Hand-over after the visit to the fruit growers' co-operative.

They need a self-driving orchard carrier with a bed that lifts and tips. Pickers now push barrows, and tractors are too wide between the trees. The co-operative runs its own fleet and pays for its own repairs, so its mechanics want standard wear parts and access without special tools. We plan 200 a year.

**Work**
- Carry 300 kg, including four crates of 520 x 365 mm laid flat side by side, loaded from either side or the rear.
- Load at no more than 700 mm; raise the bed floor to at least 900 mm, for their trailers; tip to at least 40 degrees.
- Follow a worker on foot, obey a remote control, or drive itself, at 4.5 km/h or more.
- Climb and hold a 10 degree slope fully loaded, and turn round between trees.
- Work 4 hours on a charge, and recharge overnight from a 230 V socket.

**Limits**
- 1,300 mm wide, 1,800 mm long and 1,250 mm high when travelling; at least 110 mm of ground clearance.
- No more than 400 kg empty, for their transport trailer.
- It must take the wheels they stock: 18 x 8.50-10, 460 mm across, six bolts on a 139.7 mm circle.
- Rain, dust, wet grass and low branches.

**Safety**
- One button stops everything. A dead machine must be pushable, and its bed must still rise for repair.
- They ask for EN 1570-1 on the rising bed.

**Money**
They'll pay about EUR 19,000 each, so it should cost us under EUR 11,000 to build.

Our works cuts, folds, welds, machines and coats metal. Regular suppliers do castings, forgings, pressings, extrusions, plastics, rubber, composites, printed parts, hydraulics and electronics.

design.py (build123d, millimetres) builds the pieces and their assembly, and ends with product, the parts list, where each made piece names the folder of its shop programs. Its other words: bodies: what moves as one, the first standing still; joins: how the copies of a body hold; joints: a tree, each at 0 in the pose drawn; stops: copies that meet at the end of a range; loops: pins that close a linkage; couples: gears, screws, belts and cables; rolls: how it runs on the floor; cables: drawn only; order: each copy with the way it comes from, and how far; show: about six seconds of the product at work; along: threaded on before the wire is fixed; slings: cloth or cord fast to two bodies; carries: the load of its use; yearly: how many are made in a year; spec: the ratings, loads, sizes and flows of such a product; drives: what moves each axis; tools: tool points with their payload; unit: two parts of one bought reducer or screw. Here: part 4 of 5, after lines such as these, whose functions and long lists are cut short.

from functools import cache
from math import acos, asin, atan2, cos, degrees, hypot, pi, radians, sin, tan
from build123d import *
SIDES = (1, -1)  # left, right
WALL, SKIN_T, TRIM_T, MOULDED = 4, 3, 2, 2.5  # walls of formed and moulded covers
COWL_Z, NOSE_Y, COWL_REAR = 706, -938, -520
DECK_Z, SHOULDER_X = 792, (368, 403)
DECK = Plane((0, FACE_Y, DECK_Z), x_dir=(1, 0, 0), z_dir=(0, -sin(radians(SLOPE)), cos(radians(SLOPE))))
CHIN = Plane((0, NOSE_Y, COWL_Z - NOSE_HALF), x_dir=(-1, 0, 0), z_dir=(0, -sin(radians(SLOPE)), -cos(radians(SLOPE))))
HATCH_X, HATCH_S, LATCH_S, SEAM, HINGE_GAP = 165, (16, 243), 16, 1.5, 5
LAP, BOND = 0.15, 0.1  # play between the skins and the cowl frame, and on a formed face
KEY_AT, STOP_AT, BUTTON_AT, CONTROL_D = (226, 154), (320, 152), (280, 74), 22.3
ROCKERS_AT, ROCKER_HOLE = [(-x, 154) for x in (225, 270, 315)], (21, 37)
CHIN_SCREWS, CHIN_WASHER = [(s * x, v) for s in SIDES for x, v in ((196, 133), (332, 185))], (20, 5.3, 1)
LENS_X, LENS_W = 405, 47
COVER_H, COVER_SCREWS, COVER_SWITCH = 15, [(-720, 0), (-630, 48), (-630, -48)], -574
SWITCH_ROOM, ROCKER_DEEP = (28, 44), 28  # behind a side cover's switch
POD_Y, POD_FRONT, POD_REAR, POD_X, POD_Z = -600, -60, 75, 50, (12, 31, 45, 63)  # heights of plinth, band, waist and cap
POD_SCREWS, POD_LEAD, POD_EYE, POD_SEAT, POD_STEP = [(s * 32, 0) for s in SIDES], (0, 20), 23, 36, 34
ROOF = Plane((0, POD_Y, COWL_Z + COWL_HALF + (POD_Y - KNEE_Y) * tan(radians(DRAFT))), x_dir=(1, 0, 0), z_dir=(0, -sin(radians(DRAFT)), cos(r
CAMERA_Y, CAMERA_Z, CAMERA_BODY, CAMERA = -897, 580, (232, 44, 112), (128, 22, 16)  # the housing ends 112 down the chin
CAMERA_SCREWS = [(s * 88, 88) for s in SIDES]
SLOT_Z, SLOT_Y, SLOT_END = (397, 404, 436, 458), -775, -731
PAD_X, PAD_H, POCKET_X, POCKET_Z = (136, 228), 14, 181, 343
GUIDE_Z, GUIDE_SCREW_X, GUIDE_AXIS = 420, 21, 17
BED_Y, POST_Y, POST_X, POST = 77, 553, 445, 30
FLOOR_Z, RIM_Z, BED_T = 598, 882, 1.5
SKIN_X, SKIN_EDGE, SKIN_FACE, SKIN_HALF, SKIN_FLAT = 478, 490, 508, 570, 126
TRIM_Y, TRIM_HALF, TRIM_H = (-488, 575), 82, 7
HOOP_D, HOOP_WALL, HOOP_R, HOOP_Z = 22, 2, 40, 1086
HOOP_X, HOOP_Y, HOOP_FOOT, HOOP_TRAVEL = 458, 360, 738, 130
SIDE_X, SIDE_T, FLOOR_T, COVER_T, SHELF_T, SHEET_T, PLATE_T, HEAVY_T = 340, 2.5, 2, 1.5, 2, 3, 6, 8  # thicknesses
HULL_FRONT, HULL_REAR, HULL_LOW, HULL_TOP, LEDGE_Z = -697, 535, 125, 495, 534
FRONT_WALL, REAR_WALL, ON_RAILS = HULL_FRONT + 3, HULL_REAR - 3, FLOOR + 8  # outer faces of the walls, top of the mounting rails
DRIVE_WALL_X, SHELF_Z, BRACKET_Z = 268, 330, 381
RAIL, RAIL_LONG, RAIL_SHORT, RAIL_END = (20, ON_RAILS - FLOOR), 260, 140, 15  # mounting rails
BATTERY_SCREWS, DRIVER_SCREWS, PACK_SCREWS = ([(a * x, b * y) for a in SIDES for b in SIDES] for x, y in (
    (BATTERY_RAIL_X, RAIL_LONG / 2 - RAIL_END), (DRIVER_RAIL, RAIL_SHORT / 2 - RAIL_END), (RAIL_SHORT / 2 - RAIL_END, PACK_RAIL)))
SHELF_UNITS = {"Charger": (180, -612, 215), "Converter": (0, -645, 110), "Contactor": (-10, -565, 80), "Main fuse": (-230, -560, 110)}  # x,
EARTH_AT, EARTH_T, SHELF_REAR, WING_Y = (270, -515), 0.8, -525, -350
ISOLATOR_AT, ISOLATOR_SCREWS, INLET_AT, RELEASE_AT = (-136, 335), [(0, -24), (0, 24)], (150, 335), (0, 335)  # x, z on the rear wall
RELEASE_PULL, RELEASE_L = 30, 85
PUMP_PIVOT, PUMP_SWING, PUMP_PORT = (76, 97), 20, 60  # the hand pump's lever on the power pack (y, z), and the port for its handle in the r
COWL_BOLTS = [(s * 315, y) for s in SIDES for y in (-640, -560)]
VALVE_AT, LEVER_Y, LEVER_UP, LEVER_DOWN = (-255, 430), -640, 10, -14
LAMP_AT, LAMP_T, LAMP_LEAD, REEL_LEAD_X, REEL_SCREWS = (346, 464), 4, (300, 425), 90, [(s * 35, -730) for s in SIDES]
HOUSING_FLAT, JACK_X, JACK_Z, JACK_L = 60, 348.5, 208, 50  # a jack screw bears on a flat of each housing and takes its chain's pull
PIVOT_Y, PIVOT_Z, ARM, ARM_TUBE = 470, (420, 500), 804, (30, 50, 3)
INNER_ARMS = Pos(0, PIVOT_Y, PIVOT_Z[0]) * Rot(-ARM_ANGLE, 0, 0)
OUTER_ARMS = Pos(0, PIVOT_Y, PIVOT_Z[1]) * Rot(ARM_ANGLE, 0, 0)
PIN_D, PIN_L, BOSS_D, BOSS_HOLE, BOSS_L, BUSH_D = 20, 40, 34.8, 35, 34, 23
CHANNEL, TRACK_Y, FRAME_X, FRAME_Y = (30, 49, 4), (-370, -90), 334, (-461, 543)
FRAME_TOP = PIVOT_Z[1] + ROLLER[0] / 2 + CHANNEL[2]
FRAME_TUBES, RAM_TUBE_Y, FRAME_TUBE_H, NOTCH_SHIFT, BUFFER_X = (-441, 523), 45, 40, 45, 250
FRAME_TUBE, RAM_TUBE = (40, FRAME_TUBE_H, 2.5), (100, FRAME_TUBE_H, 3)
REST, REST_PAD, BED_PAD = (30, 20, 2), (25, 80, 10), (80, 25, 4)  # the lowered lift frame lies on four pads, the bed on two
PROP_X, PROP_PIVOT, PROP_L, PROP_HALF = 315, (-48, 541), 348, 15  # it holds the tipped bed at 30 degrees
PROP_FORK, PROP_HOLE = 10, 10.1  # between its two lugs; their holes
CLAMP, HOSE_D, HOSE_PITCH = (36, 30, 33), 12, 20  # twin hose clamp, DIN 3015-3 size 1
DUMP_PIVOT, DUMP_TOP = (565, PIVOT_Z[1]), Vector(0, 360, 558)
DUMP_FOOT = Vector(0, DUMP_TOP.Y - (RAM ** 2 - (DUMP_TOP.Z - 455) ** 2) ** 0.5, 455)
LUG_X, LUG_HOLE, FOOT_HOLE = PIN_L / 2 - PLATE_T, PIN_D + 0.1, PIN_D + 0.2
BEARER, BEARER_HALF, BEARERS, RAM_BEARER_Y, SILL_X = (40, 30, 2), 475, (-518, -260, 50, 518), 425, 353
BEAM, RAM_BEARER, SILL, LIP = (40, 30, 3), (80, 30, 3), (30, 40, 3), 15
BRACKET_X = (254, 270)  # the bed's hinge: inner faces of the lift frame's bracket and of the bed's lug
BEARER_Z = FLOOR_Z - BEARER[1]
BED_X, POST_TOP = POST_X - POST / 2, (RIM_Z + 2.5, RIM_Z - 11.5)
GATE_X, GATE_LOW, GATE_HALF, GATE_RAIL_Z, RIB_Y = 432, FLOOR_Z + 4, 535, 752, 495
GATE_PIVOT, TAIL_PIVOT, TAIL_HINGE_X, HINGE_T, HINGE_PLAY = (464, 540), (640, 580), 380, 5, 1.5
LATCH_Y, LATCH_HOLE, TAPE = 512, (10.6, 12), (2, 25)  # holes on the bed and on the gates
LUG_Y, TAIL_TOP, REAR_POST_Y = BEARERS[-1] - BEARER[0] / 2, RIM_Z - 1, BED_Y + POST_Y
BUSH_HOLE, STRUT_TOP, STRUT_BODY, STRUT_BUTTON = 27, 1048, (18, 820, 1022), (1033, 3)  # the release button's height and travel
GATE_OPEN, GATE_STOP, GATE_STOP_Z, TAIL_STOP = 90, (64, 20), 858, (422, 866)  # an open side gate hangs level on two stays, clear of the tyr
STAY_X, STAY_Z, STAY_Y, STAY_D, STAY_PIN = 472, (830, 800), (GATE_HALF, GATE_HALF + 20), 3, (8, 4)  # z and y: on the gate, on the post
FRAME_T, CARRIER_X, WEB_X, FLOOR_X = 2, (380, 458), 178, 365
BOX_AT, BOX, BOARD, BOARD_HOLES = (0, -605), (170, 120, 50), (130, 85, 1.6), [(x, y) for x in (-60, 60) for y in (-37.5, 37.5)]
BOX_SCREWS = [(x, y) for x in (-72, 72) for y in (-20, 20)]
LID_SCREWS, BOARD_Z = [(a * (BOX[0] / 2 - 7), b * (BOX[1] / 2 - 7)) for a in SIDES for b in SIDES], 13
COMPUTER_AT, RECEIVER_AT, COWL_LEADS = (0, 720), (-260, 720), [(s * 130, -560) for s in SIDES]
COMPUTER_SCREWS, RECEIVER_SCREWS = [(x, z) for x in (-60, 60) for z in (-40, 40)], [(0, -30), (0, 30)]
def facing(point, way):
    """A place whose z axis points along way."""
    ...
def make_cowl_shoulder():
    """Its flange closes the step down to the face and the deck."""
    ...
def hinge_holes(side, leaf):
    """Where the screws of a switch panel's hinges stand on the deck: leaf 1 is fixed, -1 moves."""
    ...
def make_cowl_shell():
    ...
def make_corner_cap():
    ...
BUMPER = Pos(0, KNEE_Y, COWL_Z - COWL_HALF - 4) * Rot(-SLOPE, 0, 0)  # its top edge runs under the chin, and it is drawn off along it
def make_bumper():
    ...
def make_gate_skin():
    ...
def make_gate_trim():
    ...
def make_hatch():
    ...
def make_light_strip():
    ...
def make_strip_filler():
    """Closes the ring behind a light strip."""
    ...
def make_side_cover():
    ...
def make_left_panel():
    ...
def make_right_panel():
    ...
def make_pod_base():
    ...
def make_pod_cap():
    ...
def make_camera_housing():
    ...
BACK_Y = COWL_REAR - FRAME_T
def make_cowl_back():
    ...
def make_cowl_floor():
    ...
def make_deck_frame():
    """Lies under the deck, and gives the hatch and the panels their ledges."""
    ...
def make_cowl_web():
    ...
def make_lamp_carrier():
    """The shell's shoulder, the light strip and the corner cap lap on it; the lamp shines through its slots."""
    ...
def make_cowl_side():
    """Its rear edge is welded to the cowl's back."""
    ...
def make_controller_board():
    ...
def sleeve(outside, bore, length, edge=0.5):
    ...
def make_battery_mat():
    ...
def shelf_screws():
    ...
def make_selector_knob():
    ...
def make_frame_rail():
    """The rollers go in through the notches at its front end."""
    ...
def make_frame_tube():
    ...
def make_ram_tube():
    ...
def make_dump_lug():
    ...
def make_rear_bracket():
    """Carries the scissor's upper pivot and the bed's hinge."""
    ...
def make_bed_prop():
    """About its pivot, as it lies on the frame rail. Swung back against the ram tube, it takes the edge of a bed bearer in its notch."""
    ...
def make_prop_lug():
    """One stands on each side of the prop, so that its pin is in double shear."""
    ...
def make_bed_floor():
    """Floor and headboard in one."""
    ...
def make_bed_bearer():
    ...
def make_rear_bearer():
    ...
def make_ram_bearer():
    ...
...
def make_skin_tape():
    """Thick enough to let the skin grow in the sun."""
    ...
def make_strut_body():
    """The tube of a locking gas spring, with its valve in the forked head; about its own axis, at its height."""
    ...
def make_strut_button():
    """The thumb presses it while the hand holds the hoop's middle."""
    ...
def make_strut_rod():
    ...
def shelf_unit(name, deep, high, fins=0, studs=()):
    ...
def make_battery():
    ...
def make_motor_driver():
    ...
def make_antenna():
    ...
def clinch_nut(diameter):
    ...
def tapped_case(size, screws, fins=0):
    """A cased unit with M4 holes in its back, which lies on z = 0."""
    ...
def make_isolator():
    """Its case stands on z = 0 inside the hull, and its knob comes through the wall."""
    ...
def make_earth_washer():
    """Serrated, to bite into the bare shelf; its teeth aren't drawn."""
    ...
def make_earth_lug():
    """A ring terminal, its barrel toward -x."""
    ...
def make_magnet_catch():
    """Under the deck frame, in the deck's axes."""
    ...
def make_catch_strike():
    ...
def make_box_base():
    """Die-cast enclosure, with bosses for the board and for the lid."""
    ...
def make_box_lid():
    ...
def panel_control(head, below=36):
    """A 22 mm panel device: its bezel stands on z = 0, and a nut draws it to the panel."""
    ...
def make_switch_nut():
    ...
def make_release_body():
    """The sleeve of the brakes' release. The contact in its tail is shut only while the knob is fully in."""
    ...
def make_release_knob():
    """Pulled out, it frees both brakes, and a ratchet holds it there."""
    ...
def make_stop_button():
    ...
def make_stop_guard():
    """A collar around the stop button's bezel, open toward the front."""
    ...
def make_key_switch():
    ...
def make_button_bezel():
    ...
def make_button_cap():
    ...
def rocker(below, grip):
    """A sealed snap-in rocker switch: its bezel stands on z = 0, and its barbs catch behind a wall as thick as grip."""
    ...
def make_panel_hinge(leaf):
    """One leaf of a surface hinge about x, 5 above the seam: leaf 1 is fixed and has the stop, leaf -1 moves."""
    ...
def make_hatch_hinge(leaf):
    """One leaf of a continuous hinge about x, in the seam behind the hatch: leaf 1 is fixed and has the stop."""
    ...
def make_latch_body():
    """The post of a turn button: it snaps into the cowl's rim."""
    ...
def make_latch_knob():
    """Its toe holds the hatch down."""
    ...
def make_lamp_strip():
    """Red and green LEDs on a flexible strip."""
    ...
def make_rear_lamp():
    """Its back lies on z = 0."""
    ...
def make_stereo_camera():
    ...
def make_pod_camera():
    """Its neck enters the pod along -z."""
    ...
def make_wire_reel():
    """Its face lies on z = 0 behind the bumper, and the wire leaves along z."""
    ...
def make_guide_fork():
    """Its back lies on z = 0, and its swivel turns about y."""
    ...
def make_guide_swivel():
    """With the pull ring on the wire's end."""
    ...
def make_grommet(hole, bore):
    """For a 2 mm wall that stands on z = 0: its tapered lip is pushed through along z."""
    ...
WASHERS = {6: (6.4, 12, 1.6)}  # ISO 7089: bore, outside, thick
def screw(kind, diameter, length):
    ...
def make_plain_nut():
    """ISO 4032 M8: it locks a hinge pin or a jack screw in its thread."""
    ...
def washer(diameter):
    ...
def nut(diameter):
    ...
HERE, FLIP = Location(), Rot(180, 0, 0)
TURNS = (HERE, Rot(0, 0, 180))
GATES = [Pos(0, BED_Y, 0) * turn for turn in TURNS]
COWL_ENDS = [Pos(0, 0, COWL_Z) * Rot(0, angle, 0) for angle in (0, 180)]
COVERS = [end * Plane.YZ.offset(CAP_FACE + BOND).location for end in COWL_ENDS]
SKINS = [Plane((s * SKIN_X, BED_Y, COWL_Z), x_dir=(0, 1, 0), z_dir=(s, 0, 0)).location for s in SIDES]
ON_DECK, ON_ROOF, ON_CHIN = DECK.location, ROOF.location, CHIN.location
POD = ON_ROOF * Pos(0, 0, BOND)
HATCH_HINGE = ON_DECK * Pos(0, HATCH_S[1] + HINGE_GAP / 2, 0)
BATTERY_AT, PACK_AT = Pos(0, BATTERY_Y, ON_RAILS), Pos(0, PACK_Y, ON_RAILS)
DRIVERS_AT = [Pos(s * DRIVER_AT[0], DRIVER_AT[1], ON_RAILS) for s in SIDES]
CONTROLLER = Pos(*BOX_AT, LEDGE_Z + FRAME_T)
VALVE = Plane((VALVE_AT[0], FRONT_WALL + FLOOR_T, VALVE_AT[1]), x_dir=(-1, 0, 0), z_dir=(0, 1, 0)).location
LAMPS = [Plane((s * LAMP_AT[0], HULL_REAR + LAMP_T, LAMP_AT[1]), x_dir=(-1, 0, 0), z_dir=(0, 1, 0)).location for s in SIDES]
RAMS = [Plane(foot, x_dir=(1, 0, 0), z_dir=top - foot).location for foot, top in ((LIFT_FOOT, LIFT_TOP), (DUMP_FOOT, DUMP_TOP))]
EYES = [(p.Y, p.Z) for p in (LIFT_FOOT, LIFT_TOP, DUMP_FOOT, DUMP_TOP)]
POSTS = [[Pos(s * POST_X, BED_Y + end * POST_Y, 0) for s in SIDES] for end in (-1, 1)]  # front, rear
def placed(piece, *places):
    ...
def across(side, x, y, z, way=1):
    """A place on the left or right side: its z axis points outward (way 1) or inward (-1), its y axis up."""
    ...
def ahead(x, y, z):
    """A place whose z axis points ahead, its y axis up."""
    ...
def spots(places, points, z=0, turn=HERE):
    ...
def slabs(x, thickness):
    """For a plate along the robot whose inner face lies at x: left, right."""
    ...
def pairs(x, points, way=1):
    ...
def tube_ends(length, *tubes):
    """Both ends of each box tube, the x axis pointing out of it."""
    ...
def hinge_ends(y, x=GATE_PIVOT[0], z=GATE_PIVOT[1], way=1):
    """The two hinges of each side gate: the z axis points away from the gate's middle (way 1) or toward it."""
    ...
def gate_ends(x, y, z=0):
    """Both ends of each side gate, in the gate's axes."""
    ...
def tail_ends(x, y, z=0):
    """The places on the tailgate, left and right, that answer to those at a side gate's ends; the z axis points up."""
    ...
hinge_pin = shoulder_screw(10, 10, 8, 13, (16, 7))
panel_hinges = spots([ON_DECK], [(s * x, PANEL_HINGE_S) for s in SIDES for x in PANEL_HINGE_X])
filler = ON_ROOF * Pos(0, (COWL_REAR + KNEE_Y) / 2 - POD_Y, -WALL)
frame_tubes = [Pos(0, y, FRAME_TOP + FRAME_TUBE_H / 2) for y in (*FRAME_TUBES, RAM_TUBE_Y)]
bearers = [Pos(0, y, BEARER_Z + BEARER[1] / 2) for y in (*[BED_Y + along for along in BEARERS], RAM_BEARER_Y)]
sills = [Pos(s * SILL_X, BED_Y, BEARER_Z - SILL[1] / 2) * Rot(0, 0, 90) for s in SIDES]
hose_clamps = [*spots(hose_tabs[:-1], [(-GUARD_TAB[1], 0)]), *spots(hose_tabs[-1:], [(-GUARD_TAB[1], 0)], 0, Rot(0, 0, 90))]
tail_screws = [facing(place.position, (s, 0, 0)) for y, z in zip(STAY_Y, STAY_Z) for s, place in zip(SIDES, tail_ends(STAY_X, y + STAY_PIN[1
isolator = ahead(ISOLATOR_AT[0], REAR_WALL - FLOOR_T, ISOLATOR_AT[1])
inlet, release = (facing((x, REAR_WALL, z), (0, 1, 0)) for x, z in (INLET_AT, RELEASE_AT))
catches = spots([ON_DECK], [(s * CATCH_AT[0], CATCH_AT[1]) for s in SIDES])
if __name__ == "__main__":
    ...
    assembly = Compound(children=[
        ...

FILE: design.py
        *placed(make_frame_rail(), Pos(FRAME_X, sum(FRAME_Y) / 2, PIVOT_Z[1] - 0.5), Pos(-FRAME_X, sum(FRAME_Y) / 2, PIVOT_Z[1] - 0.5) * Rot(0, 180, 0)),  # Frame rail
        *placed(make_frame_tube(), *frame_tubes[:2]),  # Frame tube
        *placed(tube_plug(*FRAME_TUBE), *tube_ends(2 * FRAME_X, *frame_tubes[:2])),  # Frame plug
        frame_tubes[2] * make_ram_tube(),  # Ram tube-1
        *placed(tube_plug(*RAM_TUBE), *tube_ends(2 * FRAME_X, frame_tubes[2])),  # Ram tube plug
        *placed(make_dump_lug(), *slabs(LUG_X, PLATE_T)),  # Dump lug
        *placed(make_rear_bracket(), *slabs(BRACKET_X[0], HEAVY_T)),  # Rear bracket
        *placed(rubber_pad(BED_PAD), *[Pos(s * BUFFER_X, FRAME_TUBES[0], FRAME_TOP + FRAME_TUBE_H) for s in SIDES]),  # Bed pad
        *placed(make_prop_lug(), *[Pos(PROP_X, 0, 0) * slab for slab in slabs(PROP_FORK / 2, HINGE_T)]),  # Prop lug
        Pos(PROP_X + HEAVY_T / 2, *PROP_PIVOT) * make_bed_prop(),  # Bed prop-1
        across(1, PROP_X + PROP_FORK / 2 + HINGE_T, *PROP_PIVOT) * shoulder_screw(10, PROP_FORK + 2 * HINGE_T, 8, 13, (16, 7)),  # Prop pin-1
        across(1, PROP_X - PROP_FORK / 2 - HINGE_T, *PROP_PIVOT, -1) * nut(8),  # Prop nut-1
        *placed(make_hose_clamp(), *hose_clamps),  # Hose clamp
        *placed(screw("ISO4762", 6, 40), *spots(hose_clamps, [(0, 0)], CLAMP[2])),  # Clamp screw, thread lock
        RAMS[0] * make_lift_barrel(),  # Lift barrel-1
        RAMS[0] * make_cylinder_rod(),  # Lift rod-1
        RAMS[1] * make_cylinder_barrel(),  # Cylinder barrel-1
        RAMS[1] * make_cylinder_rod(),  # Cylinder rod-1
        *placed(shoulder_screw(PIN_D, PIN_L, 16, 22, (30, 14)), *[across(1, PIN_L / 2, y, z) for y, z in EYES]),  # Cylinder pin
        *placed(nut(16), *[across(-1, PIN_L / 2, y, z) for y, z in EYES]),  # Cylinder nut
        PACK_AT * make_power_pack(),  # Hydraulic power pack-1
        PACK_AT * Pos(0, *PUMP_PIVOT) * Rot(-PUMP_SWING, 0, 0) * make_pump_lever(),  # Hand pump lever-1
        ahead(0, REAR_WALL, ON_RAILS + PUMP_PIVOT[1]) * make_grommet(PUMP_PORT, 0),  # Pump port plug-1
        VALVE * make_valve_body(),  # Selector valve-1
        VALVE * Rot(0, 0, LEVER_UP) * make_valve_lever(),  # Selector lever-1
        VALVE * Rot(0, 0, LEVER_UP) * Pos(138, 0, LEVER_Y - FRONT_WALL - FLOOR_T) * Rot(0, 90, 0) * make_selector_knob(),  # Selector knob-1
        *placed(screw("ISO4762", 6, 12), *spots([VALVE], [(s * 20, 0) for s in SIDES], -FLOOR_T, FLIP)),  # Valve screw, thread lock

        HERE * make_bed_floor(),  # Bed floor-1
        *placed(make_bed_bearer(), *bearers[:3]),  # Bed bearer
        *placed(tube_plug(*BEARER), *tube_ends(2 * BEARER_HALF, *bearers[:3])),  # Bearer plug
        bearers[3] * make_rear_bearer(),  # Rear bearer-1
        bearers[4] * make_ram_bearer(),  # Ram bearer-1
        *placed(tube_plug(*RAM_BEARER), *tube_ends(2 * SILL_X + SILL[0], bearers[4])),  # Ram bearer plug
        *placed(make_hinge_beam(), *[Pos(s * (BRACKET_X[1] + HEAVY_T / 2), sum(BEAM_Y) / 2, BEARER_Z + BEAM[1] / 2) * Rot(0, 0, 90) for s in SIDES]),  # Hinge beam
        *placed(make_bed_sill(), *sills),  # Bed sill
        *placed(tube_plug(*BEAM), *tube_ends(2 * BEARER_HALF, bearers[3]), *[end * Rot(90, 0, 0) for end in tube_ends(2 * POST_Y - POST, *sills)]),  # Beam plug
        *placed(make_front_post(), *spots(POSTS[0], [(0, 0)], (POST_TOP[0] + BEARER_Z) / 2, Rot(0, 90, 0))),  # Front post
        *placed(make_rear_post(), *spots(POSTS[1], [(0, 0)], (POST_TOP[1] + BEARER_Z) / 2, Rot(0, 90, 0))),  # Rear post
        *placed(make_hoop_foot(), *spots(POSTS[0], [(0, 0)], POST_TOP[0])),  # Hoop foot
        *placed(make_post_cap(), *spots(POSTS[1], [(0, 0)], POST_TOP[1])),  # Post cap
        Pos(0, BED_Y - POST_Y, 0) * make_front_hoop(),  # Front hoop-1
        *placed(make_ram_lug(), *slabs(LUG_X, PLATE_T)),  # Ram lug
        *placed(make_bed_hinge_lug(), *slabs(BRACKET_X[1], HEAVY_T)),  # Bed hinge lug
        *placed(make_gate_lug(), *spots(GATES, [(0, LUG_Y + HINGE_T), (0, -LUG_Y)])),  # Gate lug
        *placed(make_tailgate_lug(), *slabs(TAIL_HINGE_X, HINGE_T)),  # Tailgate lug
        *placed(make_post_stay_lug(), *gate_ends(0, STAY_Y[1] - PLATE_T / 2), *tail_ends(0, STAY_Y[1] - PLATE_T / 2)),  # Post stay lug
        *placed(make_gate_stay_lug(), *gate_ends(0, STAY_Y[0] - PLATE_T / 2)),  # Gate stay lug
        *placed(make_tailgate_stay_lug(), *tail_ends(0, STAY_Y[0] - PLATE_T / 2)),  # Tailgate stay lug
        *placed(make_gate_stay(), *[gate * Pos(STAY_X, 0, 0) * turn for gate in GATES for turn in TURNS], *[end * turn for end, turn in zip(tail_ends(STAY_X, 0), TURNS[::-1])]),  # Gate stay
        *placed(shoulder_screw(*STAY_PIN, 6, PLATE_T, (13, 3)), *hinge_ends(STAY_Y[0] + STAY_PIN[1], STAY_X, STAY_Z[0]), *tail_screws[:2]),  # Stay screw, thread lock
        *placed(sleeved_pin(STAY_PIN, 6, 7, PLATE_T, 7, (20, 5)), *hinge_ends(STAY_Y[1] + STAY_PIN[1], STAY_X, STAY_Z[1]), *tail_screws[2:]),  # Stay pin
        *placed(make_gate_stop(), *gate_ends(POST_X + POST / 2, RIB_Y + (SHEET_T + GATE_STOP[0]) / 2, GATE_STOP_Z),
                *[Pos(s * TAIL_STOP[0], REAR_POST_Y + POST / 2, TAIL_STOP[1]) * Rot(0, 0, 90) for s in SIDES]),  # Gate stop
        *placed(make_gate_panel(), *GATES),  # Gate panel
        *placed(make_gate_rail(), *GATES),  # Gate rail
        *placed(make_gate_rib(), *spots(GATES, [(0, end * RIB_Y + SHEET_T / 2) for end in SIDES])),  # Gate rib
        *placed(make_gate_strap(), *spots(GATES, [(0, LUG_Y - HINGE_PLAY), (0, HINGE_T - LUG_Y + HINGE_PLAY)])),  # Gate strap
        *placed(make_skin_tape(), *[gate * Pos(0, 0, z) for gate in GATES for z in (GATE_LOW + 8, GATE_RAIL_Z - 8 - TAPE[1])]),  # Skin tape
        *placed(make_gate_skin(), *SKINS),  # Gate skin
        *placed(make_gate_trim(), *spots(SKINS, [(sum(TRIM_Y) / 2 - BED_Y, 0)], SKIN_FACE - SKIN_X + BOND)),  # Gate trim
        *placed(sleeved_pin((10, 10), 8, 9.5, HINGE_T, 8, (22, 18)), *hinge_ends(LUG_Y - 10, way=-1)),  # Gate pin
        *placed(hinge_pin, *pairs(TAIL_HINGE_X - 10, [TAIL_PIVOT], -1)),  # Hinge pin
        *placed(make_plain_nut(), *pairs(TAIL_HINGE_X + HINGE_T, [TAIL_PIVOT])),  # Hinge nut
        HERE * make_tailgate(),  # Tailgate-1
        *placed(make_tailgate_rib(), *slabs(TAIL_HINGE_X - HINGE_T, SHEET_T), Pos(-SHEET_T / 2, 0, 0)),  # Tailgate rib
        *placed(make_tailgate_strap(), *slabs(TAIL_HINGE_X - HINGE_T - HINGE_PLAY, HINGE_T)),  # Tailgate strap
        *placed(make_latch_tongue(), *spots(POSTS[1], [(0, 0)], RIM_Z, Rot(0, 0, 180)),
                *[post * Pos(0, 0, TAIL_TOP - BED_T - SHEET_T) * Rot(0, 0, s * 90) for s, post in zip(SIDES, POSTS[1])]),  # Latch tongue
        *placed(lock_pin(15, (42, 6)), *spots(POSTS[1], [(0, 0)], RIM_Z + SHEET_T), *spots(POSTS[0], [(0, POST_Y - LATCH_Y)], POST_TOP[0] + 4)),  # Latch pin
        *placed(make_side_hoop(), *spots(GATES, [(HOOP_X, 0)])),  # Side hoop
        *placed(make_hoop_tab(), *spots(GATES, [(HOOP_X - 2, 0)])),  # Hoop tab
        *placed(clip_bush(HOOP_D + 0.4), *[gate * Pos(HOOP_X, end * HOOP_Y, z) for gate in GATES for z in (GATE_RAIL_Z, RIM_Z) for end in SIDES]),  # Hoop bush
        *placed(clip_bush(STRUT_BODY[0] + 0.4), *spots(GATES, [(HOOP_X, 0)], RIM_Z)),  # Strut bush
        *placed(make_strut_body(), *spots(GATES, [(HOOP_X, 0)])),  # Gas strut tube
        *placed(make_strut_rod(), *spots(GATES, [(HOOP_X, 0)])),  # Gas strut rod
        *placed(make_strut_button(), *spots(GATES, [(HOOP_X, 0)])),  # Gas strut button
        *placed(nut(8), *spots(GATES, [(HOOP_X, 0)], GATE_LOW, FLIP)),  # Strut nut
        *placed(screw("ISO4762", 6, 20), *pairs(HOOP_X + 6, [(BED_Y, STRUT_TOP)])),  # Clevis screw
        *placed(nut(6), *pairs(HOOP_X - 6, [(BED_Y, STRUT_TOP)], -1)),  # Clevis nut

        BATTERY_AT * Pos(0, 0, -RAIL[1]) * make_battery_mat(),  # Battery mat-1
        BATTERY_AT * make_battery(),  # Battery-1
        *placed(make_motor_driver(), *DRIVERS_AT),  # Motor driver
        *placed(screw("ISO4762", 6, 12), *spots([BATTERY_AT], BATTERY_SCREWS, 5), *spots([PACK_AT], PACK_SCREWS, 5), *spots(DRIVERS_AT, DRIVER_SCREWS, 5)),  # Rail screw, thread lock
        Pos(*SHELF_UNITS["Charger"][:2], SHELF_Z) * shelf_unit("Charger", 140, 60, fins=12),  # Charger-1
        Pos(*SHELF_UNITS["Converter"][:2], SHELF_Z) * shelf_unit("Converter", 70, 35, fins=6),  # Converter-1
        Pos(*SHELF_UNITS["Contactor"][:2], SHELF_Z) * shelf_unit("Contactor", 56, 60, studs=[(-14, 0), (14, 0)]),  # Contactor-1
        Pos(*SHELF_UNITS["Main fuse"][:2], SHELF_Z) * shelf_unit("Main fuse", 40, 35, studs=[(-28, 0), (28, 0)]),  # Main fuse-1
        *placed(screw("ISO4762", 6, 12), *spots([HERE], shelf_screws(), SHELF_Z + 5)),  # Shelf screw, thread lock
        Pos(*EARTH_AT, SHELF_Z) * make_earth_washer(),  # Earth lock washer-1
        Pos(*EARTH_AT, SHELF_Z + EARTH_T) * make_earth_lug(),  # Earth lug-1
        Pos(*EARTH_AT, SHELF_Z + 2 * EARTH_T) * screw("ISO4762", 6, 10),  # Earth screw-1
        isolator * make_isolator(),  # Isolator-1
        *placed(screw("ISO7380", 4, 10), *spots([isolator], ISOLATOR_SCREWS, -FLOOR_T, FLIP)),  # Isolator screw
        inlet * panel_control([(36, 0), (36, 22, 2), (0, 22)], 30),  # Mains inlet-1
        release * make_release_body(),  # Brake release sleeve-1
        release * make_release_knob(),  # Brake release knob-1
        *placed(make_switch_nut(), *spots([inlet, release], [(0, 0)], -FLOOR_T)),  # Wall nut
        *placed(make_grommet(12, 6), *[ahead(s * LAMP_LEAD[0], REAR_WALL, LAMP_LEAD[1]) for s in SIDES], facing((REEL_LEAD_X, FRONT_WALL, GUIDE_Z), (0, 1, 0))),  # Lead grommet
        *placed(make_rear_lamp(), *LAMPS),  # Rear lamp
        *placed(screw("ISO7380", 4, 10), *spots(LAMPS, [(0, -22), (0, 22)], 6)),  # Lamp screw

        BUMPER * make_bumper(),  # Bumper-1
        *placed(washer(6), *[ahead(s * POCKET_X, SLOT_Y, POCKET_Z) for s in SIDES]),  # Bumper washer
        *placed(screw("ISO4762", 6, 16), *[ahead(s * POCKET_X, SLOT_Y - WASHERS[6][2], POCKET_Z) for s in SIDES]),  # Bumper screw
        ahead(0, SLOT_Y + WALL, GUIDE_Z) * make_wire_reel(),  # Wire reel-1
        *placed(screw("ISO4762", 6, 12), *spots([HERE], REEL_SCREWS, BRACKET_Z - SHEET_T, FLIP)),  # Reel screw
        ahead(0, SLOT_Y, GUIDE_Z) * make_guide_fork(),  # Wire guide fork-1
        ahead(0, SLOT_Y, GUIDE_Z) * make_guide_swivel(),  # Wire guide swivel-1
        *placed(screw("ISO7380", 4, 12), *[ahead(s * GUIDE_SCREW_X, SLOT_Y - 2, GUIDE_Z) for s in SIDES]),  # Guide screw

        HERE * make_cowl_floor(),  # Cowl floor-1
        HERE * make_cowl_back(),  # Cowl back-1
        *placed(make_cowl_web(), *[Pos(s * WEB_X, 0, 0) for s in SIDES]),  # Cowl web
        HERE * make_deck_frame(),  # Deck frame-1
        *placed(make_lamp_carrier(), *COWL_ENDS),  # Lamp carrier
        *placed(make_cowl_side(), *COWL_ENDS),  # Cowl side
        *placed(clinch_nut(5), *spots([ON_CHIN], CHIN_SCREWS, -WALL - FRAME_T, FLIP)),  # Chin nut
        *placed(make_grommet(36, 28), *spots([HERE], COWL_LEADS, LEDGE_Z)),  # Grommet
        *placed(washer(6), *spots([HERE], COWL_BOLTS, LEDGE_Z + FRAME_T)),  # Cowl washer
        *placed(screw("ISO4762", 6, 10), *spots([HERE], COWL_BOLTS, LEDGE_Z + FRAME_T + WASHERS[6][2])),  # Cowl screw, thread lock
        CONTROLLER * make_box_base(),  # Controller box-1
        CONTROLLER * Pos(0, 0, BOARD_Z) * make_controller_board(),  # Controller board-1
        *placed(screw("ISO7380", 3, 6), *spots([CONTROLLER], BOARD_HOLES, BOARD_Z + BOARD[2])),  # Board screw
        CONTROLLER * Pos(0, 0, BOX[2] - 4) * make_box_lid(),  # Controller lid-1
        *placed(screw("ISO7380", 4, 10), *spots([CONTROLLER], LID_SCREWS, BOX[2])),  # Lid screw
        ahead(COMPUTER_AT[0], BACK_Y, COMPUTER_AT[1]) * tapped_case((160, 110, 45), COMPUTER_SCREWS, 12),  # Navigation computer-1
        ahead(RECEIVER_AT[0], BACK_Y, RECEIVER_AT[1]) * tapped_case((70, 100, 35), RECEIVER_SCREWS),  # Radio receiver-1
        *placed(screw("ISO7380", 4, 10), *spots([CONTROLLER], BOX_SCREWS, -FRAME_T, FLIP), *spots([ahead(COMPUTER_AT[0], COWL_REAR, COMPUTER_AT[1])], COMPUTER_SCREWS, 0, FLIP),
                *spots([ahead(RECEIVER_AT[0], COWL_REAR, RECEIVER_AT[1])], RECEIVER_SCREWS, 0, FLIP)),  # Case screw
        HERE * make_cowl_shell(),  # Cowl shell-1
        *placed(make_cowl_shoulder(), *[end * Plane((SHOULDER_X[1], 0, 0), x_dir=(0, 1, 0), z_dir=(-1, 0, 0)).location for end in COWL_ENDS]),  # Cowl shoulder
        *placed(sleeve(*CHIN_WASHER, 0.2), *spots([ON_CHIN], CHIN_SCREWS)),  # Chin washer
        *placed(screw("ISO7380", 5, 10), *spots([ON_CHIN], CHIN_SCREWS, CHIN_WASHER[2])),  # Chin screw
        *placed(make_lamp_strip(), *spots(COWL_ENDS, [(LENS_X + LENS_W / 2, 0)])),  # LED strip
        *placed(make_light_strip(), *spots(COWL_ENDS, [(LENS_X, 0)])),  # Light strip
        *placed(make_strip_filler(), *spots([end * Pos(0, 0, -COWL_Z) * filler for end in COWL_ENDS], [(s * (LENS_X + LENS_W / 2), 0) for s in SIDES])),  # Strip filler
        *placed(make_corner_cap(), *COWL_ENDS),  # Corner cap
        *placed(make_side_cover(), *COVERS),  # Side cover
        *placed(screw("TAPPING", 4.2, 16), *spots(COVERS, COVER_SCREWS, -WALL - FRAME_T - BOND, FLIP)),  # Cover screw
        *placed(rocker(ROCKER_DEEP, MOULDED), *spots(COVERS, [(COVER_SWITCH, 0)], COVER_H - 4)),  # Bed switch
        POD * make_pod_base(),  # Pod base-1
        POD * make_pod_cap(),  # Pod cap-1
        POD * Pos(0, -15, POD_SEAT) * make_antenna(),  # Satellite antenna-1
        POD * ahead(0, POD_FRONT, POD_EYE) * make_pod_camera(),  # Pod camera-1
        *placed(screw("TAPPING", 4.2, 16), *spots([ON_ROOF], POD_SCREWS, -WALL - FRAME_T, FLIP)),  # Pod screw
        ON_CHIN * make_camera_housing(),  # Camera housing-1
        ahead(0, CAMERA_Y + CAMERA[2] + 0.5, CAMERA_Z) * make_stereo_camera(),  # Stereo camera-1
        *placed(screw("TAPPING", 4.2, 16), *spots([ON_CHIN], CAMERA_SCREWS, -WALL - FRAME_T, FLIP)),  # Camera screw
        ON_DECK * make_hatch(),  # Hatch-1
        HATCH_HINGE * make_hatch_hinge(1),  # Hatch hinge fixed leaf-1
        HATCH_HINGE * make_hatch_hinge(-1),  # Hatch hinge moving leaf-1
        ON_DECK * Pos(0, LATCH_S, 0) * make_latch_body(),  # Hatch latch body-1
        ON_DECK * Pos(0, LATCH_S, 0) * make_latch_knob(),  # Hatch latch knob-1
        ON_DECK * make_left_panel(),  # Left panel-1
        ON_DECK * make_right_panel(),  # Right panel-1
        *placed(make_magnet_catch(), *catches),  # Magnet catch
        *placed(make_catch_strike(), *catches),  # Catch strike
        *placed(make_panel_hinge(1), *panel_hinges),  # Panel hinge fixed leaf
        *placed(make_panel_hinge(-1), *panel_hinges),  # Panel hinge moving leaf
        *placed(screw("ISO7380", 4, 12), *spots([ON_DECK], hinge_holes(1, 1) + hinge_holes(-1, 1), -WALL - FRAME_T, FLIP)),  # Deck hinge screw
        *placed(screw("ISO7380", 4, 10), *spots([ON_DECK], hinge_holes(1, -1) + hinge_holes(-1, -1), -WALL, FLIP)),  # Panel hinge screw
        ON_DECK * Pos(*KEY_AT) * make_key_switch(),  # Key switch-1
        ON_DECK * Pos(*STOP_AT) * make_stop_button(),  # Emergency stop button-1
        ON_DECK * Pos(*STOP_AT) * make_stop_guard(),  # Stop guard-1
        ON_DECK * Pos(*BUTTON_AT) * make_button_bezel(),  # Push button-1
        ON_DECK * Pos(*BUTTON_AT) * make_button_cap(),  # Push button cap-1
        *placed(make_switch_nut(), *spots([ON_DECK], [KEY_AT, STOP_AT, BUTTON_AT], -WALL)),  # Switch nut
        *placed(rocker(ROCKER_DEEP, WALL), *spots([ON_DECK], ROCKERS_AT)),  # Rocker switch
    ])


# ---------------------------------------------------------------- the product's lists

BLACK, SILVER, DARK, RED, STEEL = "#1b1b1d paint", "#98999b paint", "#2a2a2c plastic", "#c8201a plastic", "zinc steel"
S235, S355, SHEET_AL = "mild steel S235", "structural steel S355", "aluminium 5052-H32"
UP, DOWN, FRONT, REAR, LEFT = Vector(0, 0, 1), Vector(0, 0, -1), Vector(0, -1, 0), Vector(0, 1, 0), Vector(1, 0, 0)
OUT = {1: LEFT, 2: -LEFT}  # by the number of a left or right copy
NAMES = {1: "left", 2: "right"}
WHEELS = {1: "left front wheel", 2: "left rear wheel", 3: "right front wheel", 4: "right rear wheel"}
LIFTED = UP * 900  # clear of the robot
JOINS = []


def made(material, finish, *names):
    return {name: {"folder": name.lower().replace(" ", "_"), "material": material, "finish": finish} for name in names}


def standard(size, *names, **more):
    return {name: {"bought": size, **more} for name in names}


def unit(title, finish, material, grams, *threads):
    return {"bought": title, "finish": finish, "material": material, "grams": grams, "threads": [t for group in threads for t in group]}

def thread(diameter, start, end, points=((0, 0),), male=False, pitch=None):
    coarse = {3: 0.5, 4: 0.7, 6: 1, 8: 1.25, 10: 1.5, 16: 2}
    return [{"male": male, "d": diameter, "pitch": pitch or coarse[diameter], "from": [x, y, start], "to": [x, y, end]} for x, y in points]


def no(name, k=1, each=1):
    """The k-th set of a piece's copies, so many in each set."""
    return [f"{name}-{(k - 1) * each + j + 1}" for j in range(each)]


def sets(k, *names, each=1):
    return [copy for name in names for copy in no(name, k, each)]


def put(copies, *moves, **joins):
    """A step of the assembly: its moves lead from the place outward. weld, glue, press, snap or rests name what its copies are joined to."""
    copies = [copies] if isinstance(copies, str) else copies
    for kind, others in joins.items():
        JOINS.extend([copy, other, kind] for copy in copies for other in ([others] if isinstance(others, str) else others))
    if len(moves) == 1:
        return {"put": copies, "from": moves[0].normalized(), "travel": moves[0].length}
    return {"put": copies, **({"path": list(moves)} if moves else {})}


def group(name, steps, *moves, weld=()):
    """Steps that are done aside; then the whole goes in. weld names what its first copy is welded to."""
    JOINS.extend([steps[0]["put"][0], other, "weld"] for other in weld)
    return [{"group": name, "steps": steps}, put("@" + name, *moves)]


def each_side(steps):
    return [step for k in OUT for step in steps(k, OUT[k])]


def plugs(name, first, tubes, way=LEFT):
    """Two plugs to a tube, from that copy on."""
    return [put(f"{name}-{first + 2 * k + j}", way * end * 20, press=tube) for k, tube in enumerate(tubes) for j, end in enumerate(SIDES)]


def copies_in(steps):
    return [copy for step in steps for copy in (copies_in(step["steps"]) if "steps" in step else step["put"]) if copy[0] != "@"]


# Steel frames are MIG welded and the cowl frame is TIG welded; each is powder coated as a whole.
# Pivot bosses, drive walls and the base lugs are held in line on mandrels while they are welded; bosses and drive seats are then bored in line.
HULL_STEPS = [
    put("Hull floor-1"),
    *each_side(lambda k, out: [
        put(f"Hull side-{k}", out * 30, weld="Hull floor-1"),
        put(sets(k, "Front doubler", "Rear doubler"), LIFTED, weld=f"Hull side-{k}"),
        *[put(block, out * 60, weld=doubler) for block, doubler in zip(no("Jack block", k, 2), sets(k, "Front doubler", "Rear doubler"))],
        put(no("Drive tie", k, 2), LIFTED, weld=f"Rear doubler-{k}"),
        put(f"Drive wall-{k}", LIFTED, weld=["Hull floor-1", *no("Drive tie", k, 2)]),
        put(f"Tapped boss-{k}", -out * 50, LIFTED, weld=f"Drive wall-{k}"),
        put(no("Guard tab", k, 2), LIFTED, weld=f"Rear doubler-{k}"), put(f"Guard tab-{k + 4}", LIFTED, weld="Hull floor-1")]),
    put("Base tube-1", LIFTED, weld=["Hull floor-1", *no("Hull side", 1, 2)]),
    put(no("Base lug", 1, 2), LIFTED, weld=["Hull floor-1", "Base tube-1"]),
    put(no("Battery rail", 1, 2) + no("Short rail", 1, 6), LIFTED, weld="Hull floor-1"),
    *group("shelf", [put("Power shelf-1"), put(no("Shelf nut", 1, 9), DOWN * 20, press="Power shelf-1")], LIFTED, weld=["Hull floor-1", *sets(1, "Hull side", "Front doubler", each=2)]),
    *group("bracket", [put("Bumper bracket-1"), put(no("Bumper nut", 1, 2), REAR * 100, press="Bumper bracket-1")], FRONT * 100, weld=["Hull floor-1"]),
    *each_side(lambda k, out: [
        *group(f"cable rail {k}", [put(f"Cable rail-{k}"), put(no("Bay nut", k, 4), DOWN * 120, press=f"Cable rail-{k}")], LIFTED, weld=[f"Drive wall-{k}", "Power shelf-1"]),
        put(sets(k, "Roller track", "Cowl ledge"), LIFTED, weld=f"Hull side-{k}"),
        *[put(block, LIFTED, weld=[f"Hull side-{k}", under]) for block, under in zip(no("Rest block", k, 2), (f"Roller track-{k}", "Hull floor-1"))],
        put([f"Hull band-{k}", f"{NAMES[k].title()} cheek-1"], out * 60, weld=f"Hull side-{k}"),
        put(f"Lamp bracket-{k}", REAR * 30, weld=[f"Hull side-{k}", f"Hull band-{k}"])]),
]


def hub_steps(k):
    out, housing, axle = OUT[(k + 1) // 2], f"Axle housing-{k}", f"Axle-{k}"
    inner, outer = ([f"Axle bearing inner ring-{j}", f"Axle bearing outer ring-{j}"] for j in (2 * k - 1, 2 * k))
    JOINS.extend(join for ring in (inner, outer) for join in ([ring[0], axle, "press"], [ring[1], housing, "press"]))
    hub = [put(housing), put(inner, -out * 30), put(f"Bearing spacer-{k}", out * 120), put(outer, out * 40), put(f"Axle seal-{k}", out * 20, press=housing),
           *group(f"stub axle {k}", [put(axle), put(f"Wheel flange-{k}", out * 30, weld=axle)], out * 200)]
    return [*group(f"hub {k}", hub, out * 120), put(no("Housing bolt", k, 4), -out * 160, LIFTED),
            *[put(no("Housing nut", 2 * k - j, 2), out * 25, way * 70, out * 200) for j, way in ((1, UP), (0, DOWN))],
            put(f"Jack nut-{k}", out * 200), put(f"Jack screw-{k}", (FRONT, REAR)[k % 2] * (JACK_L + 5), out * 200),
            put(f"Axle key-{k}", UP * 15, -out * 160, LIFTED), *[put(f"{name}-{k}", -out * 160, LIFTED) for name in ("Wheel sprocket", "Axle washer", "Axle end bolt, thread lock")]]


def drive_steps(k, out):
    shaft, cap = f"Drive shaft-{k}", f"Bearing cap-{k}"
    JOINS.append([f"Shaft bearing inner ring-{k}", shaft, "press"])
    gear_motor = [put(sets(k, "Reducer case", "Reducer output", "Reducer input")), put(sets(k, "Motor stator", "Motor rotor"), -out * 50),
                  put(no("Motor screw, thread lock", k, 4), -out * 140),
                  put(sets(k, "Brake coil", "Brake disc"), -out * 40), put(no("Brake screw, thread lock", k, 3), -out * 60)]
    cartridge = [put(shaft), put(f"Shaft key-{k}", UP * 20), *[put(f"Drive sprocket-{j}", -out * 130) for j in (k + 2, k)],
                 put(sets(k, "Shaft bearing inner ring", "Shaft bearing outer ring"), out * 30)]
    return [*group(f"gear motor {k}", gear_motor, -out * 20, LIFTED), put(no("Reducer screw, thread lock", k, 8), -out * 256, LIFTED), *group(f"drive shaft {k}", cartridge, out * 260),
            *group(f"cap {k}", [put(cap), put(f"Bearing spring-{k}", -out * 40)], out * 160), put([*no("Cap bolt, thread lock", k, 6), *sets(k, "Oil nipple", "Sight plug")], out * 160),
            put(f"Chain slipper-{k}", UP * 25, -out * 70, LIFTED), put(no("Slipper screw, thread lock", k, 2), UP * 30, -out * 70, LIFTED),
            {"put": no("Front chain", k), "in_place": "threaded"}, {"put": no("Rear chain", k), "in_place": "threaded"},
            put(f"Chain guard-{k}", UP * 12, FRONT * 55, LIFTED), put(no("Guard screw, thread lock", k, 2), LIFTED)]


def roller(k):
    return put(sets(k, "Roller stud", "Roller ring"), OUT[2 - k % 2] * 45)


def bushes(k, out, *pivots):
    return [put(f"{name}-{2 * j + k}", way * 60, press=f"Bush boss-{2 * j + k}") for j in pivots for name, way in (("Pivot bush", out), ("Plain bush", -out))]


def cylinder(name, k, *moves):
    """It goes in with the bushes in its eyes."""
    parts = sets(1, f"{name} barrel", f"{name} rod")
    return group(f"cylinder {k}", [put(parts), *[put(bush, LEFT * 40, press=part) for bush, part in zip(no("Plain bush", k + 4, 2), parts)]], *moves)


def clamps(way, *numbers):
    return [put([f"{name}-{j}" for j in numbers], way * 60) for name in ("Hose clamp", "Clamp screw, thread lock")]


def pins(pivot, *moves):
    return each_side(lambda k, out: [put(f"Pivot pin, thread lock-{2 * pivot + k}", -out * 90, *moves)])


def cylinder_pin(k, *moves):
    return [put(f"Cylinder pin-{k}", LEFT * 110, *moves), put(f"Cylinder nut-{k}", LEFT * -60, *moves)]


INNER_STEPS = [
    put("Scissor arm-1"), put(["Lift tube-1", "Inner tie-1"], LEFT * -30, weld=no("Scissor arm", 1, 2)), put("Scissor arm-2", LEFT * -30),
    put(no("Lift lug", 1, 2), DOWN * 60, weld="Lift tube-1"), put([f"Guard tab-{j}" for j in range(7, 11)], UP * 60, weld="Scissor arm-2"),
    *each_side(lambda k, out: [put([f"Bush boss-{k}", f"Bush boss-{k + 2}", f"Inner roller boss-{k}"], out * 90, weld=f"Scissor arm-{k}")]),
    *each_side(lambda k, out: bushes(k, out, 0, 1)), roller(3), roller(4), *plugs("Arm plug", 1, no("Scissor arm", 1, 2), INNER_ARMS.y_axis.direction),
    *clamps(INNER_ARMS.z_axis.direction, 1, 2, 3, 4),
]
OUTER_STEPS = [
    put("Scissor arm-3"), put(no("Outer tie", 1, 2), LEFT * -30, weld=no("Scissor arm", 2, 2)), put("Scissor arm-4", LEFT * -30),
    *each_side(lambda k, out: [put([f"Tapped boss-{k + 2}", f"Tapped boss-{k + 4}", f"Outer roller boss-{k}"], out * 50, weld=f"Scissor arm-{k + 2}")]), roller(1), roller(2),
    *plugs("Arm plug", 5, no("Scissor arm", 2, 2), OUTER_ARMS.y_axis.direction),
]
FRAME_STEPS = [
    put("Frame rail-1"), put([*no("Frame tube", 1, 2), "Ram tube-1"], UP * 30, weld=no("Frame rail", 1, 2)), put("Frame rail-2", DOWN * 30),
    put(no("Dump lug", 1, 2), DOWN * 100, weld="Ram tube-1"), put(no("Rear bracket", 1, 2), DOWN * 100, weld="Frame tube-2"),
    *each_side(lambda k, out: [put([f"Bush boss-{k + 4}", f"Bush boss-{k + 6}"], -out * 50, DOWN * 100, weld=f"Rear bracket-{k}")]),
    put(no("Prop lug", 1, 2), UP * 60, weld=["Frame rail-1", "Ram tube-1"]), put("Guard tab-11", FRONT * 30, weld="Ram tube-1"),
    *each_side(lambda k, out: [step for j in (k + 4, k + 6) for step in (put(f"Pivot bush-{j}", out * 20, DOWN * 100, press=f"Bush boss-{j}"),
                                                                         put(f"Plain bush-{j}", -out * 40, DOWN * 100, press=f"Bush boss-{j}"))]),
    put("Bed prop-1", UP * 60), put("Prop pin-1", LEFT * 50), put("Prop nut-1", LEFT * -30), *clamps(DOWN, 5),
    put(no("Bed pad", 1, 2), UP * 20, glue="Frame tube-1"), *plugs("Frame plug", 1, no("Frame tube", 1, 2)), *plugs("Ram tube plug", 1, ["Ram tube-1"]),
]
CROSS_MEMBERS = [*no("Bed bearer", 1, 3), "Rear bearer-1", "Ram bearer-1"]
GATE_POSTS = ["Rear post-1", "Front post-1", "Front post-2", "Rear post-2"]  # at the side gates' ends
BED_STEPS = [
    put("Bed sill-1"), put(CROSS_MEMBERS, UP * 30, weld=no("Bed sill", 1, 2)), put("Bed sill-2", DOWN * 30),
    put(no("Hinge beam", 1, 2), UP * 40, weld=CROSS_MEMBERS[3:]), put("Bed floor-1", UP * 30, weld=CROSS_MEMBERS),
    put(no("Front post", 1, 2), FRONT * 60, weld=["Bed bearer-1", "Bed floor-1"]), put(no("Rear post", 1, 2), REAR * 60, weld="Rear bearer-1"),
    put(no("Ram lug", 1, 2), DOWN * 100, weld="Ram bearer-1"), *[put(f"Bed hinge lug-{k}", DOWN * 100, weld=["Rear bearer-1", f"Hinge beam-{k}"]) for k in OUT],
    put(["Gate lug-1", "Gate lug-4"], DOWN * 100, weld="Rear bearer-1"), put(["Gate lug-2", "Gate lug-3"], DOWN * 100, weld="Bed bearer-1"),
    put(no("Tailgate lug", 1, 2), REAR * 60, weld="Rear bearer-1"),
    *each_side(lambda k, out: [put(f"Tapped boss-{k + 6}", out * 250, weld=f"Bed hinge lug-{k}"), put(f"Hoop foot-{k}", UP * 30, weld=f"Front post-{k}"),
                               put(f"Post cap-{k}", UP * 30, weld=f"Rear post-{k}")]),
    *[put(f"Post stay lug-{j}", OUT[(j + 1) // 2] * 40, weld=post) for j, post in enumerate(GATE_POSTS, 1)],
    *[put(f"Post stay lug-{k + 4}", REAR * 40, weld=f"Rear post-{k}") for k in OUT],
    put("Front hoop-1", UP * 60, weld=no("Hoop foot", 1, 2)),
    *plugs("Bearer plug", 1, CROSS_MEMBERS[:3]), *plugs("Beam plug", 1, ["Rear bearer-1"]), *plugs("Beam plug", 3, no("Bed sill", 1, 2), REAR), *plugs("Ram bearer plug", 1, ["Ram bearer-1"]),
]
TAILGATE_STEPS = [put("Tailgate-1"), put("Tailgate rib-3", LEFT * 450, weld="Tailgate-1"),
                  *[put(copy, OUT[k] * 80, weld="Tailgate-1") for k in OUT for copy in (f"Tailgate rib-{k}", f"Latch tongue-{k + 2}")], put(no("Tailgate strap", 1, 2), DOWN * 30, weld="Tailgate-1"),
                  put(no("Gate stop", 3, 2), REAR * 30, weld="Tailgate-1"), *[put(f"Tailgate stay lug-{k}", REAR * 60, weld=["Tailgate-1", f"Gate stop-{k + 4}"]) for k in OUT]]


def gate_steps(k, out):
    panel, rail = f"Gate panel-{k}", f"Gate rail-{k}"
    return [put(panel), put(rail, out * 100, weld=[panel, *no("Gate rib", k, 2)]),
            *[put(rib, REAR * out.X * end * 80, weld=panel) for rib, end in zip(no("Gate rib", k, 2), SIDES)],
            *[step for j in (2 * k - 1, 2 * k) for step in (put(f"Gate stop-{j}", out * 60, weld=f"Gate rib-{j}"), put(f"Gate stay lug-{j}", out * 80, weld=[panel, f"Gate stop-{j}"]))],
            put(no("Gate strap", k, 2), DOWN * 30, weld=panel), put(f"Latch tongue-{k}", UP * 30, weld=panel),
            put(no("Hoop bush", 2 * k - 1, 2), UP * 30, out * 100, snap=rail), put([*no("Hoop bush", 2 * k, 2), f"Strut bush-{k}"], UP * 40, snap=panel),
            put(sets(k, "Gas strut tube", "Gas strut rod", "Gas strut button"), UP * 320), put(f"Strut nut-{k}", DOWN * 80),
            *group(f"side hoop {k}", [put(f"Side hoop-{k}"), put(f"Hoop tab-{k}", out * 30, weld=f"Side hoop-{k}")], UP * 320),
            put(f"Clevis screw-{k}", out * 60), put(f"Clevis nut-{k}", -out * 60)]


def skin_steps(k, out):
    """The skin goes on once the gate hangs on its hinges and stays."""
    return [*[put(tape, out * 200, glue=lip) for tape, lip in zip(no("Skin tape", k, 2), sets(k, "Gate panel", "Gate rail"))],
            put(f"Gate skin-{k}", out * 200, glue=no("Skin tape", k, 2)), put(f"Gate trim-{k}", out * 200, glue=f"Gate skin-{k}")]


def gate_hinge_steps(k, out):
    steps = []
    for j, end in zip((2 * k - 1, 2 * k), SIDES):
        away = REAR * out.X * end
        steps += [put(f"Gate pin-{j}", away * -30, -out * 30, DOWN * 40, out * 200, snap=f"Gate lug-{j}"), put(f"Gate stay-{j}", out * 200),
                  put(f"Stay screw, thread lock-{j}", away * 15, out * 200), put(f"Stay pin-{j}", away * 20, out * 200, snap=f"Post stay lug-{j}")]
    return steps + [put(f"Hinge pin-{k}", -out * 30, REAR * 60), put(f"Hinge nut-{k}", out * 20, REAR * 60),
                    put(f"Gate stay-{k + 4}", REAR * 200), put(f"Stay screw, thread lock-{k + 4}", out * 15, REAR * 200),
                    put(f"Stay pin-{k + 4}", out * 20, REAR * 200, snap=f"Post stay lug-{k + 4}"),
                    put([f"Latch pin-{k}", f"Latch pin-{k + 2}"], UP * 60, REAR * 40, UP * 300)]


INTO_COWL, THROUGH_HATCH = -DECK.z_dir, DECK.z_dir * 400
COWL_STEPS = [
    put("Cowl floor-1"), put(no("Chin nut", 1, 4), CHIN.z_dir * -60, press="Cowl floor-1"), put("Cowl back-1", REAR * 30, weld="Cowl floor-1"),
    put(no("Cowl web", 1, 2), LIFTED, weld=["Cowl floor-1", "Cowl back-1"]), put("Deck frame-1", UP * 60, weld=["Cowl back-1", *no("Cowl web", 1, 2)]),
    *each_side(lambda k, out: [put(f"Lamp carrier-{k}", out * 150, weld="Cowl back-1"), put(f"Cowl side-{k}", out * 60, weld="Cowl back-1")]),
    *each_side(lambda k, out: [put(f"LED strip-{k}", out * 120, glue=f"Lamp carrier-{k}")]),
    put(no("Grommet", 1, 2), DOWN * 20, snap="Cowl floor-1"), put(no("Magnet catch", 1, 2), INTO_COWL * 30, FRONT * 200, glue="Deck frame-1"),
    *group("controller", [put("Controller box-1"), put("Controller board-1", UP * 60), put(no("Board screw", 1, 4), UP * 60), put("Controller lid-1", UP * 20),
                          put(no("Lid screw", 1, 4), UP * 20)], UP * 110, FRONT * 450),
    put(no("Case screw", 1, 4), DOWN * 20), put(["Navigation computer-1", "Radio receiver-1"], FRONT * 500), put([f"Case screw-{k}" for k in range(5, 11)], REAR * 20),
]
COVER_STEPS = [
    put("Cowl shell-1", FRONT * 480), *[put(no(name, 1, 4), CHIN.z_dir * 14, CHIN.y_dir * -300) for name in ("Chin washer", "Chin screw")],
    *each_side(lambda k, out: [
        put(f"Cowl shoulder-{k}", FRONT * 480, glue=f"Lamp carrier-{k}"), put(f"Light strip-{k}", FRONT * 300, glue=f"Lamp carrier-{k}"), put(f"Strip filler-{k}", UP * 60, glue=f"Lamp carrier-{k}"),
        put(f"Strip filler-{5 - k}", DOWN * 40, out * 200, glue=f"Lamp carrier-{k}"), put(f"Corner cap-{k}", out * 120), put(f"Side cover-{k}", out * 100),
        put(no("Cover screw", k, 3), -out * 220, FRONT * 100, THROUGH_HATCH), put(f"Bed switch-{k}", out * 100, snap=f"Side cover-{k}")]),
    *group("pod", [put("Pod base-1"), put("Satellite antenna-1", UP * 60, glue="Pod base-1"), put("Pod camera-1", ROOF.y_dir * -60, glue="Pod base-1"), put("Pod cap-1", ROOF.z_dir * 60, glue="Pod base-1")], UP * 100),
    put(no("Pod screw", 1, 2), ROOF.z_dir * -70, FRONT * 170, THROUGH_HATCH),
    put(sets(1, "Hatch hinge fixed leaf", "Hatch hinge moving leaf"), DECK.y_dir * -40, THROUGH_HATCH),
]
JOINS += [["Hatch hinge fixed leaf-1", "Cowl shell-1", "glue"], ["Hatch hinge moving leaf-1", "Hatch-1", "glue"], ["Hatch latch body-1", "Cowl shell-1", "snap"]]
CAMERA_STEPS = [*group("nose camera", [put("Camera housing-1"), put("Stereo camera-1", FRONT * 40, glue="Camera housing-1")], CHIN.y_dir * -200), put(no("Camera screw", 1, 2), CHIN.z_dir * -100, THROUGH_HATCH)]


def panel_steps(k):
    controls = {1: [put(["Key switch-1", "Emergency stop button-1"], DECK.z_dir * 70), put(["Push button-1", "Push button cap-1"], DECK.z_dir * 70),
                    put(no("Switch nut", 1, 3), INTO_COWL * 70)], 2: []}[k]
    controls += [put("Stop guard-1", DECK.z_dir * 50, glue="Left panel-1")] if k == 1 else [put(no("Rocker switch", 1, 3), DECK.z_dir * 50, snap="Right panel-1")]
    hinges = [put(sets(j, "Panel hinge fixed leaf", "Panel hinge moving leaf"), DECK.z_dir * 50) for j in (2 * k - 1, 2 * k)]
    return [put(f"{NAMES[k].title()} panel-1"), *controls, *hinges, put(no("Panel hinge screw", k, 4), INTO_COWL * 70),
            put(f"Catch strike-{k}", INTO_COWL * 70, glue=f"{NAMES[k].title()} panel-1")]


PANEL_STEPS = {k: panel_steps(k) for k in OUT}
GATE_STEPS, SKIN_STEPS = ({k: steps(k, OUT[k]) for k in OUT} for steps in (gate_steps, skin_steps))
LEVER_WAY = (VALVE * Rot(0, 0, LEVER_UP)).x_axis.direction
ORDER = [
    *HULL_STEPS,
    *[step for k in WHEELS for step in hub_steps(k)],
    put(no("Motor driver", 1, 2), LIFTED), put(no("Rail screw, thread lock", 2, 8), LIFTED), *each_side(drive_steps),
    put("Battery mat-1", LIFTED, glue="Hull floor-1"), put("Battery-1", LIFTED), put(["Hydraulic power pack-1", "Hand pump lever-1"], UP * 30, REAR * 15, LIFTED), put(no("Rail screw, thread lock", 1, 8), LIFTED),
    put([f"{name}-1" for name in SHELF_UNITS], LIFTED), put(no("Shelf screw, thread lock", 1, 8), LIFTED),
    *[put(f"Earth {name}-1", LIFTED) for name in ("lock washer", "lug", "screw")],
    put(["Selector valve-1", "Selector lever-1"], LEVER_WAY * -130, LIFTED), put(no("Valve screw, thread lock", 1, 2), FRONT * 120), put("Selector knob-1", LEVER_WAY * 200),
    put("Lead grommet-3", FRONT * 200, snap="Hull floor-1"), put("Wire reel-1", LIFTED), put(no("Reel screw", 1, 2), DOWN * 300),
    put("Isolator-1", FRONT * 40, LIFTED), put([*no("Isolator screw", 1, 2), "Mains inlet-1"], REAR * 200), put(["Brake release sleeve-1", "Brake release knob-1"], REAR * 200),
    put(no("Wall nut", 1, 2), FRONT * (RELEASE_L + 5), LIFTED), put("Pump port plug-1", REAR * 200, snap="Hull floor-1"), *cylinder("Lift", 1, LIFTED), *cylinder_pin(1, LIFTED),
    put("Battery cover-1", LIFTED), *group("driver cover", [put("Driver cover-1"), put(no("Bay nut", 5, 2), DOWN * 20, press="Driver cover-1")], LIFTED),
    put("Motor cover-1", LIFTED), put([*no("Bay screw", 1, 10), *no("Guard screw, thread lock", 3, 2)], LIFTED),
    *[put(f"Rest pad-{j}", LIFTED, glue=f"Rest block-{j}") for j in range(1, 5)],
    *group("scissor", [*OUTER_STEPS, *group("inner arms", INNER_STEPS, Vector(0, -130, 13), UP * 300), *pins(1, UP * 200)], FRONT * 65, LIFTED),
    *pins(0, LIFTED), *cylinder_pin(2, FRONT * 60, LIFTED),
    *[put(f"Lock pin-{k}", LIFTED, rests=f"Roller track-{k}") for k in OUT],
    *group("lift frame", FRAME_STEPS, REAR * NOTCH_SHIFT, LIFTED), *pins(2, LIFTED),
    *cylinder("Cylinder", 2, (DUMP_TOP - DUMP_FOOT) / 4, LIFTED), *cylinder_pin(3, REAR * 50, LIFTED),
    put(no("Lead grommet", 1, 2), REAR * 60, snap="Hull floor-1"), put(no("Rear lamp", 1, 2), REAR * 200), put(no("Lamp screw", 1, 4), REAR * 200),
    *group("bed", BED_STEPS, REAR * 10, LIFTED), *pins(3, REAR * 200), *cylinder_pin(4, DOWN * 30, REAR * 85, DOWN * 35, REAR * 300),
    *group("tailgate", TAILGATE_STEPS, REAR * 100),
    *each_side(lambda k, out: [*group(f"{NAMES[k]} gate", GATE_STEPS[k], out * 150), *gate_hinge_steps(k, out), *SKIN_STEPS[k]]),
    *group("cowl frame", COWL_STEPS, LIFTED), put(no("Cowl washer", 1, 4), LIFTED), put(no("Cowl screw, thread lock", 1, 4), LIFTED), *COVER_STEPS,
    put("Bumper-1", CHIN.y_dir * -500), put(no("Bumper washer", 1, 2), FRONT * 200), put(no("Bumper screw", 1, 2), FRONT * 200),
    put(["Wire guide fork-1", "Wire guide swivel-1"], FRONT * 200), put(no("Guide screw", 1, 2), FRONT * 200),
    *CAMERA_STEPS,
    *[step for k in OUT for step in (*group(f"{NAMES[k]} panel", PANEL_STEPS[k], THROUGH_HATCH), put(no("Deck hinge screw", k, 4), INTO_COWL * 90, -OUT[k] * 195, FRONT * 60, THROUGH_HATCH))],
    put("Hatch-1", DECK.z_dir * 4.1 - DECK.y_dir * 1.4, DECK.y_dir * -5, THROUGH_HATCH), put(["Hatch latch body-1", "Hatch latch knob-1"], THROUGH_HATCH),
    *[step for k in WHEELS for step in (put(sets(k, "Rim", "Tyre"), OUT[(k + 1) // 2] * 250), put(no("Wheel bolt", k, 6), OUT[(k + 1) // 2] * 150))],
]


def without(copies, *others):
    return [copy for copy in copies if not any(copy.startswith(other) for other in others)]


def hinge(name, on, at, axis=LEFT, moves=None, **more):
    return {"name": name, "type": "hinge", "on": on, "moves": moves or name, "at": at, "axis": axis, **more}


def slide(name, on, at, axis, travel, moves=None, **more):
    return {**hinge(name, on, at, axis, moves, range=travel, **more), "type": "slide"}


BODIES = {
    "chassis": ["Hull floor-1"],
    **{name: [*sets(k, "Axle", "Wheel flange", "Bearing spacer", "Axle key", "Wheel sprocket", "Axle washer", "Axle end bolt, thread lock", "Rim", "Tyre"),
              *no("Axle bearing inner ring", k, 2), *no("Wheel bolt", k, 6)] for k, name in WHEELS.items()},
    **{f"{side} drive shaft": [*sets(k, "Drive shaft", "Shaft key", "Drive sprocket", "Shaft bearing inner ring", "Reducer output"), f"Drive sprocket-{k + 2}"] for k, side in NAMES.items()},
    **{f"{side} rotor": sets(k, "Motor rotor", "Reducer input", "Brake disc") for k, side in NAMES.items()},
    "inner arms": [*without(copies_in(INNER_STEPS), "Roller ring"), "Cylinder pin-2", "Cylinder nut-2"],
    "outer arms": [*without(copies_in(OUTER_STEPS), "Roller ring"), *no("Pivot pin, thread lock", 2, 2), *no("Pivot pin, thread lock", 3, 2)],
    **{f"roller {k}": no("Roller ring", k) for k in range(1, 5)},
    "lift frame": [*without(copies_in(FRAME_STEPS), "Bed prop"), "Cylinder pin-3", "Cylinder nut-3"],
    "prop": ["Bed prop-1"],
    "bed": [*copies_in(BED_STEPS), *no("Pivot pin, thread lock", 4, 2), "Cylinder pin-4", "Cylinder nut-4", *sets(1, "Hinge pin", "Hinge nut", each=2),
            *no("Gate pin", 1, 4), *sets(1, "Gate stay", "Stay pin", each=6)],
    "lift barrel": ["Lift barrel-1", "Plain bush-9"], "lift rod": ["Lift rod-1", "Plain bush-10"],
    "dump barrel": ["Cylinder barrel-1", "Plain bush-11"], "dump rod": ["Cylinder rod-1", "Plain bush-12"],
    "hand pump": ["Hand pump lever-1"],
    **{f"{side} gate": [*without(copies_in(GATE_STEPS[k] + SKIN_STEPS[k]), "Side hoop", "Hoop tab", "Gas strut tube", "Gas strut button", "Clevis"), *no("Stay screw, thread lock", k, 2)]
       for k, side in NAMES.items()},
    **{f"{side} strut button": no("Gas strut button", k) for k, side in NAMES.items()},
    **{f"{side} hoop": sets(k, "Side hoop", "Hoop tab", "Gas strut tube", "Clevis screw", "Clevis nut") for k, side in NAMES.items()},
    **{f"{side} {end} latch pin": no("Latch pin", k + j) for k, side in NAMES.items() for end, j in (("rear", 0), ("front", 2))},
    "tailgate": [*copies_in(TAILGATE_STEPS), *no("Stay screw, thread lock", 3, 2)],
    **{f"{side} panel": without(copies_in(PANEL_STEPS[k]), "Panel hinge fixed") for k, side in NAMES.items()},
    "hatch": ["Hatch-1", "Hatch hinge moving leaf-1"],
    "hatch latch": ["Hatch latch knob-1"],
    "selector": ["Selector lever-1", "Selector knob-1"],
    "wire guide": ["Wire guide swivel-1"],
    "brake release": ["Brake release knob-1"],
}
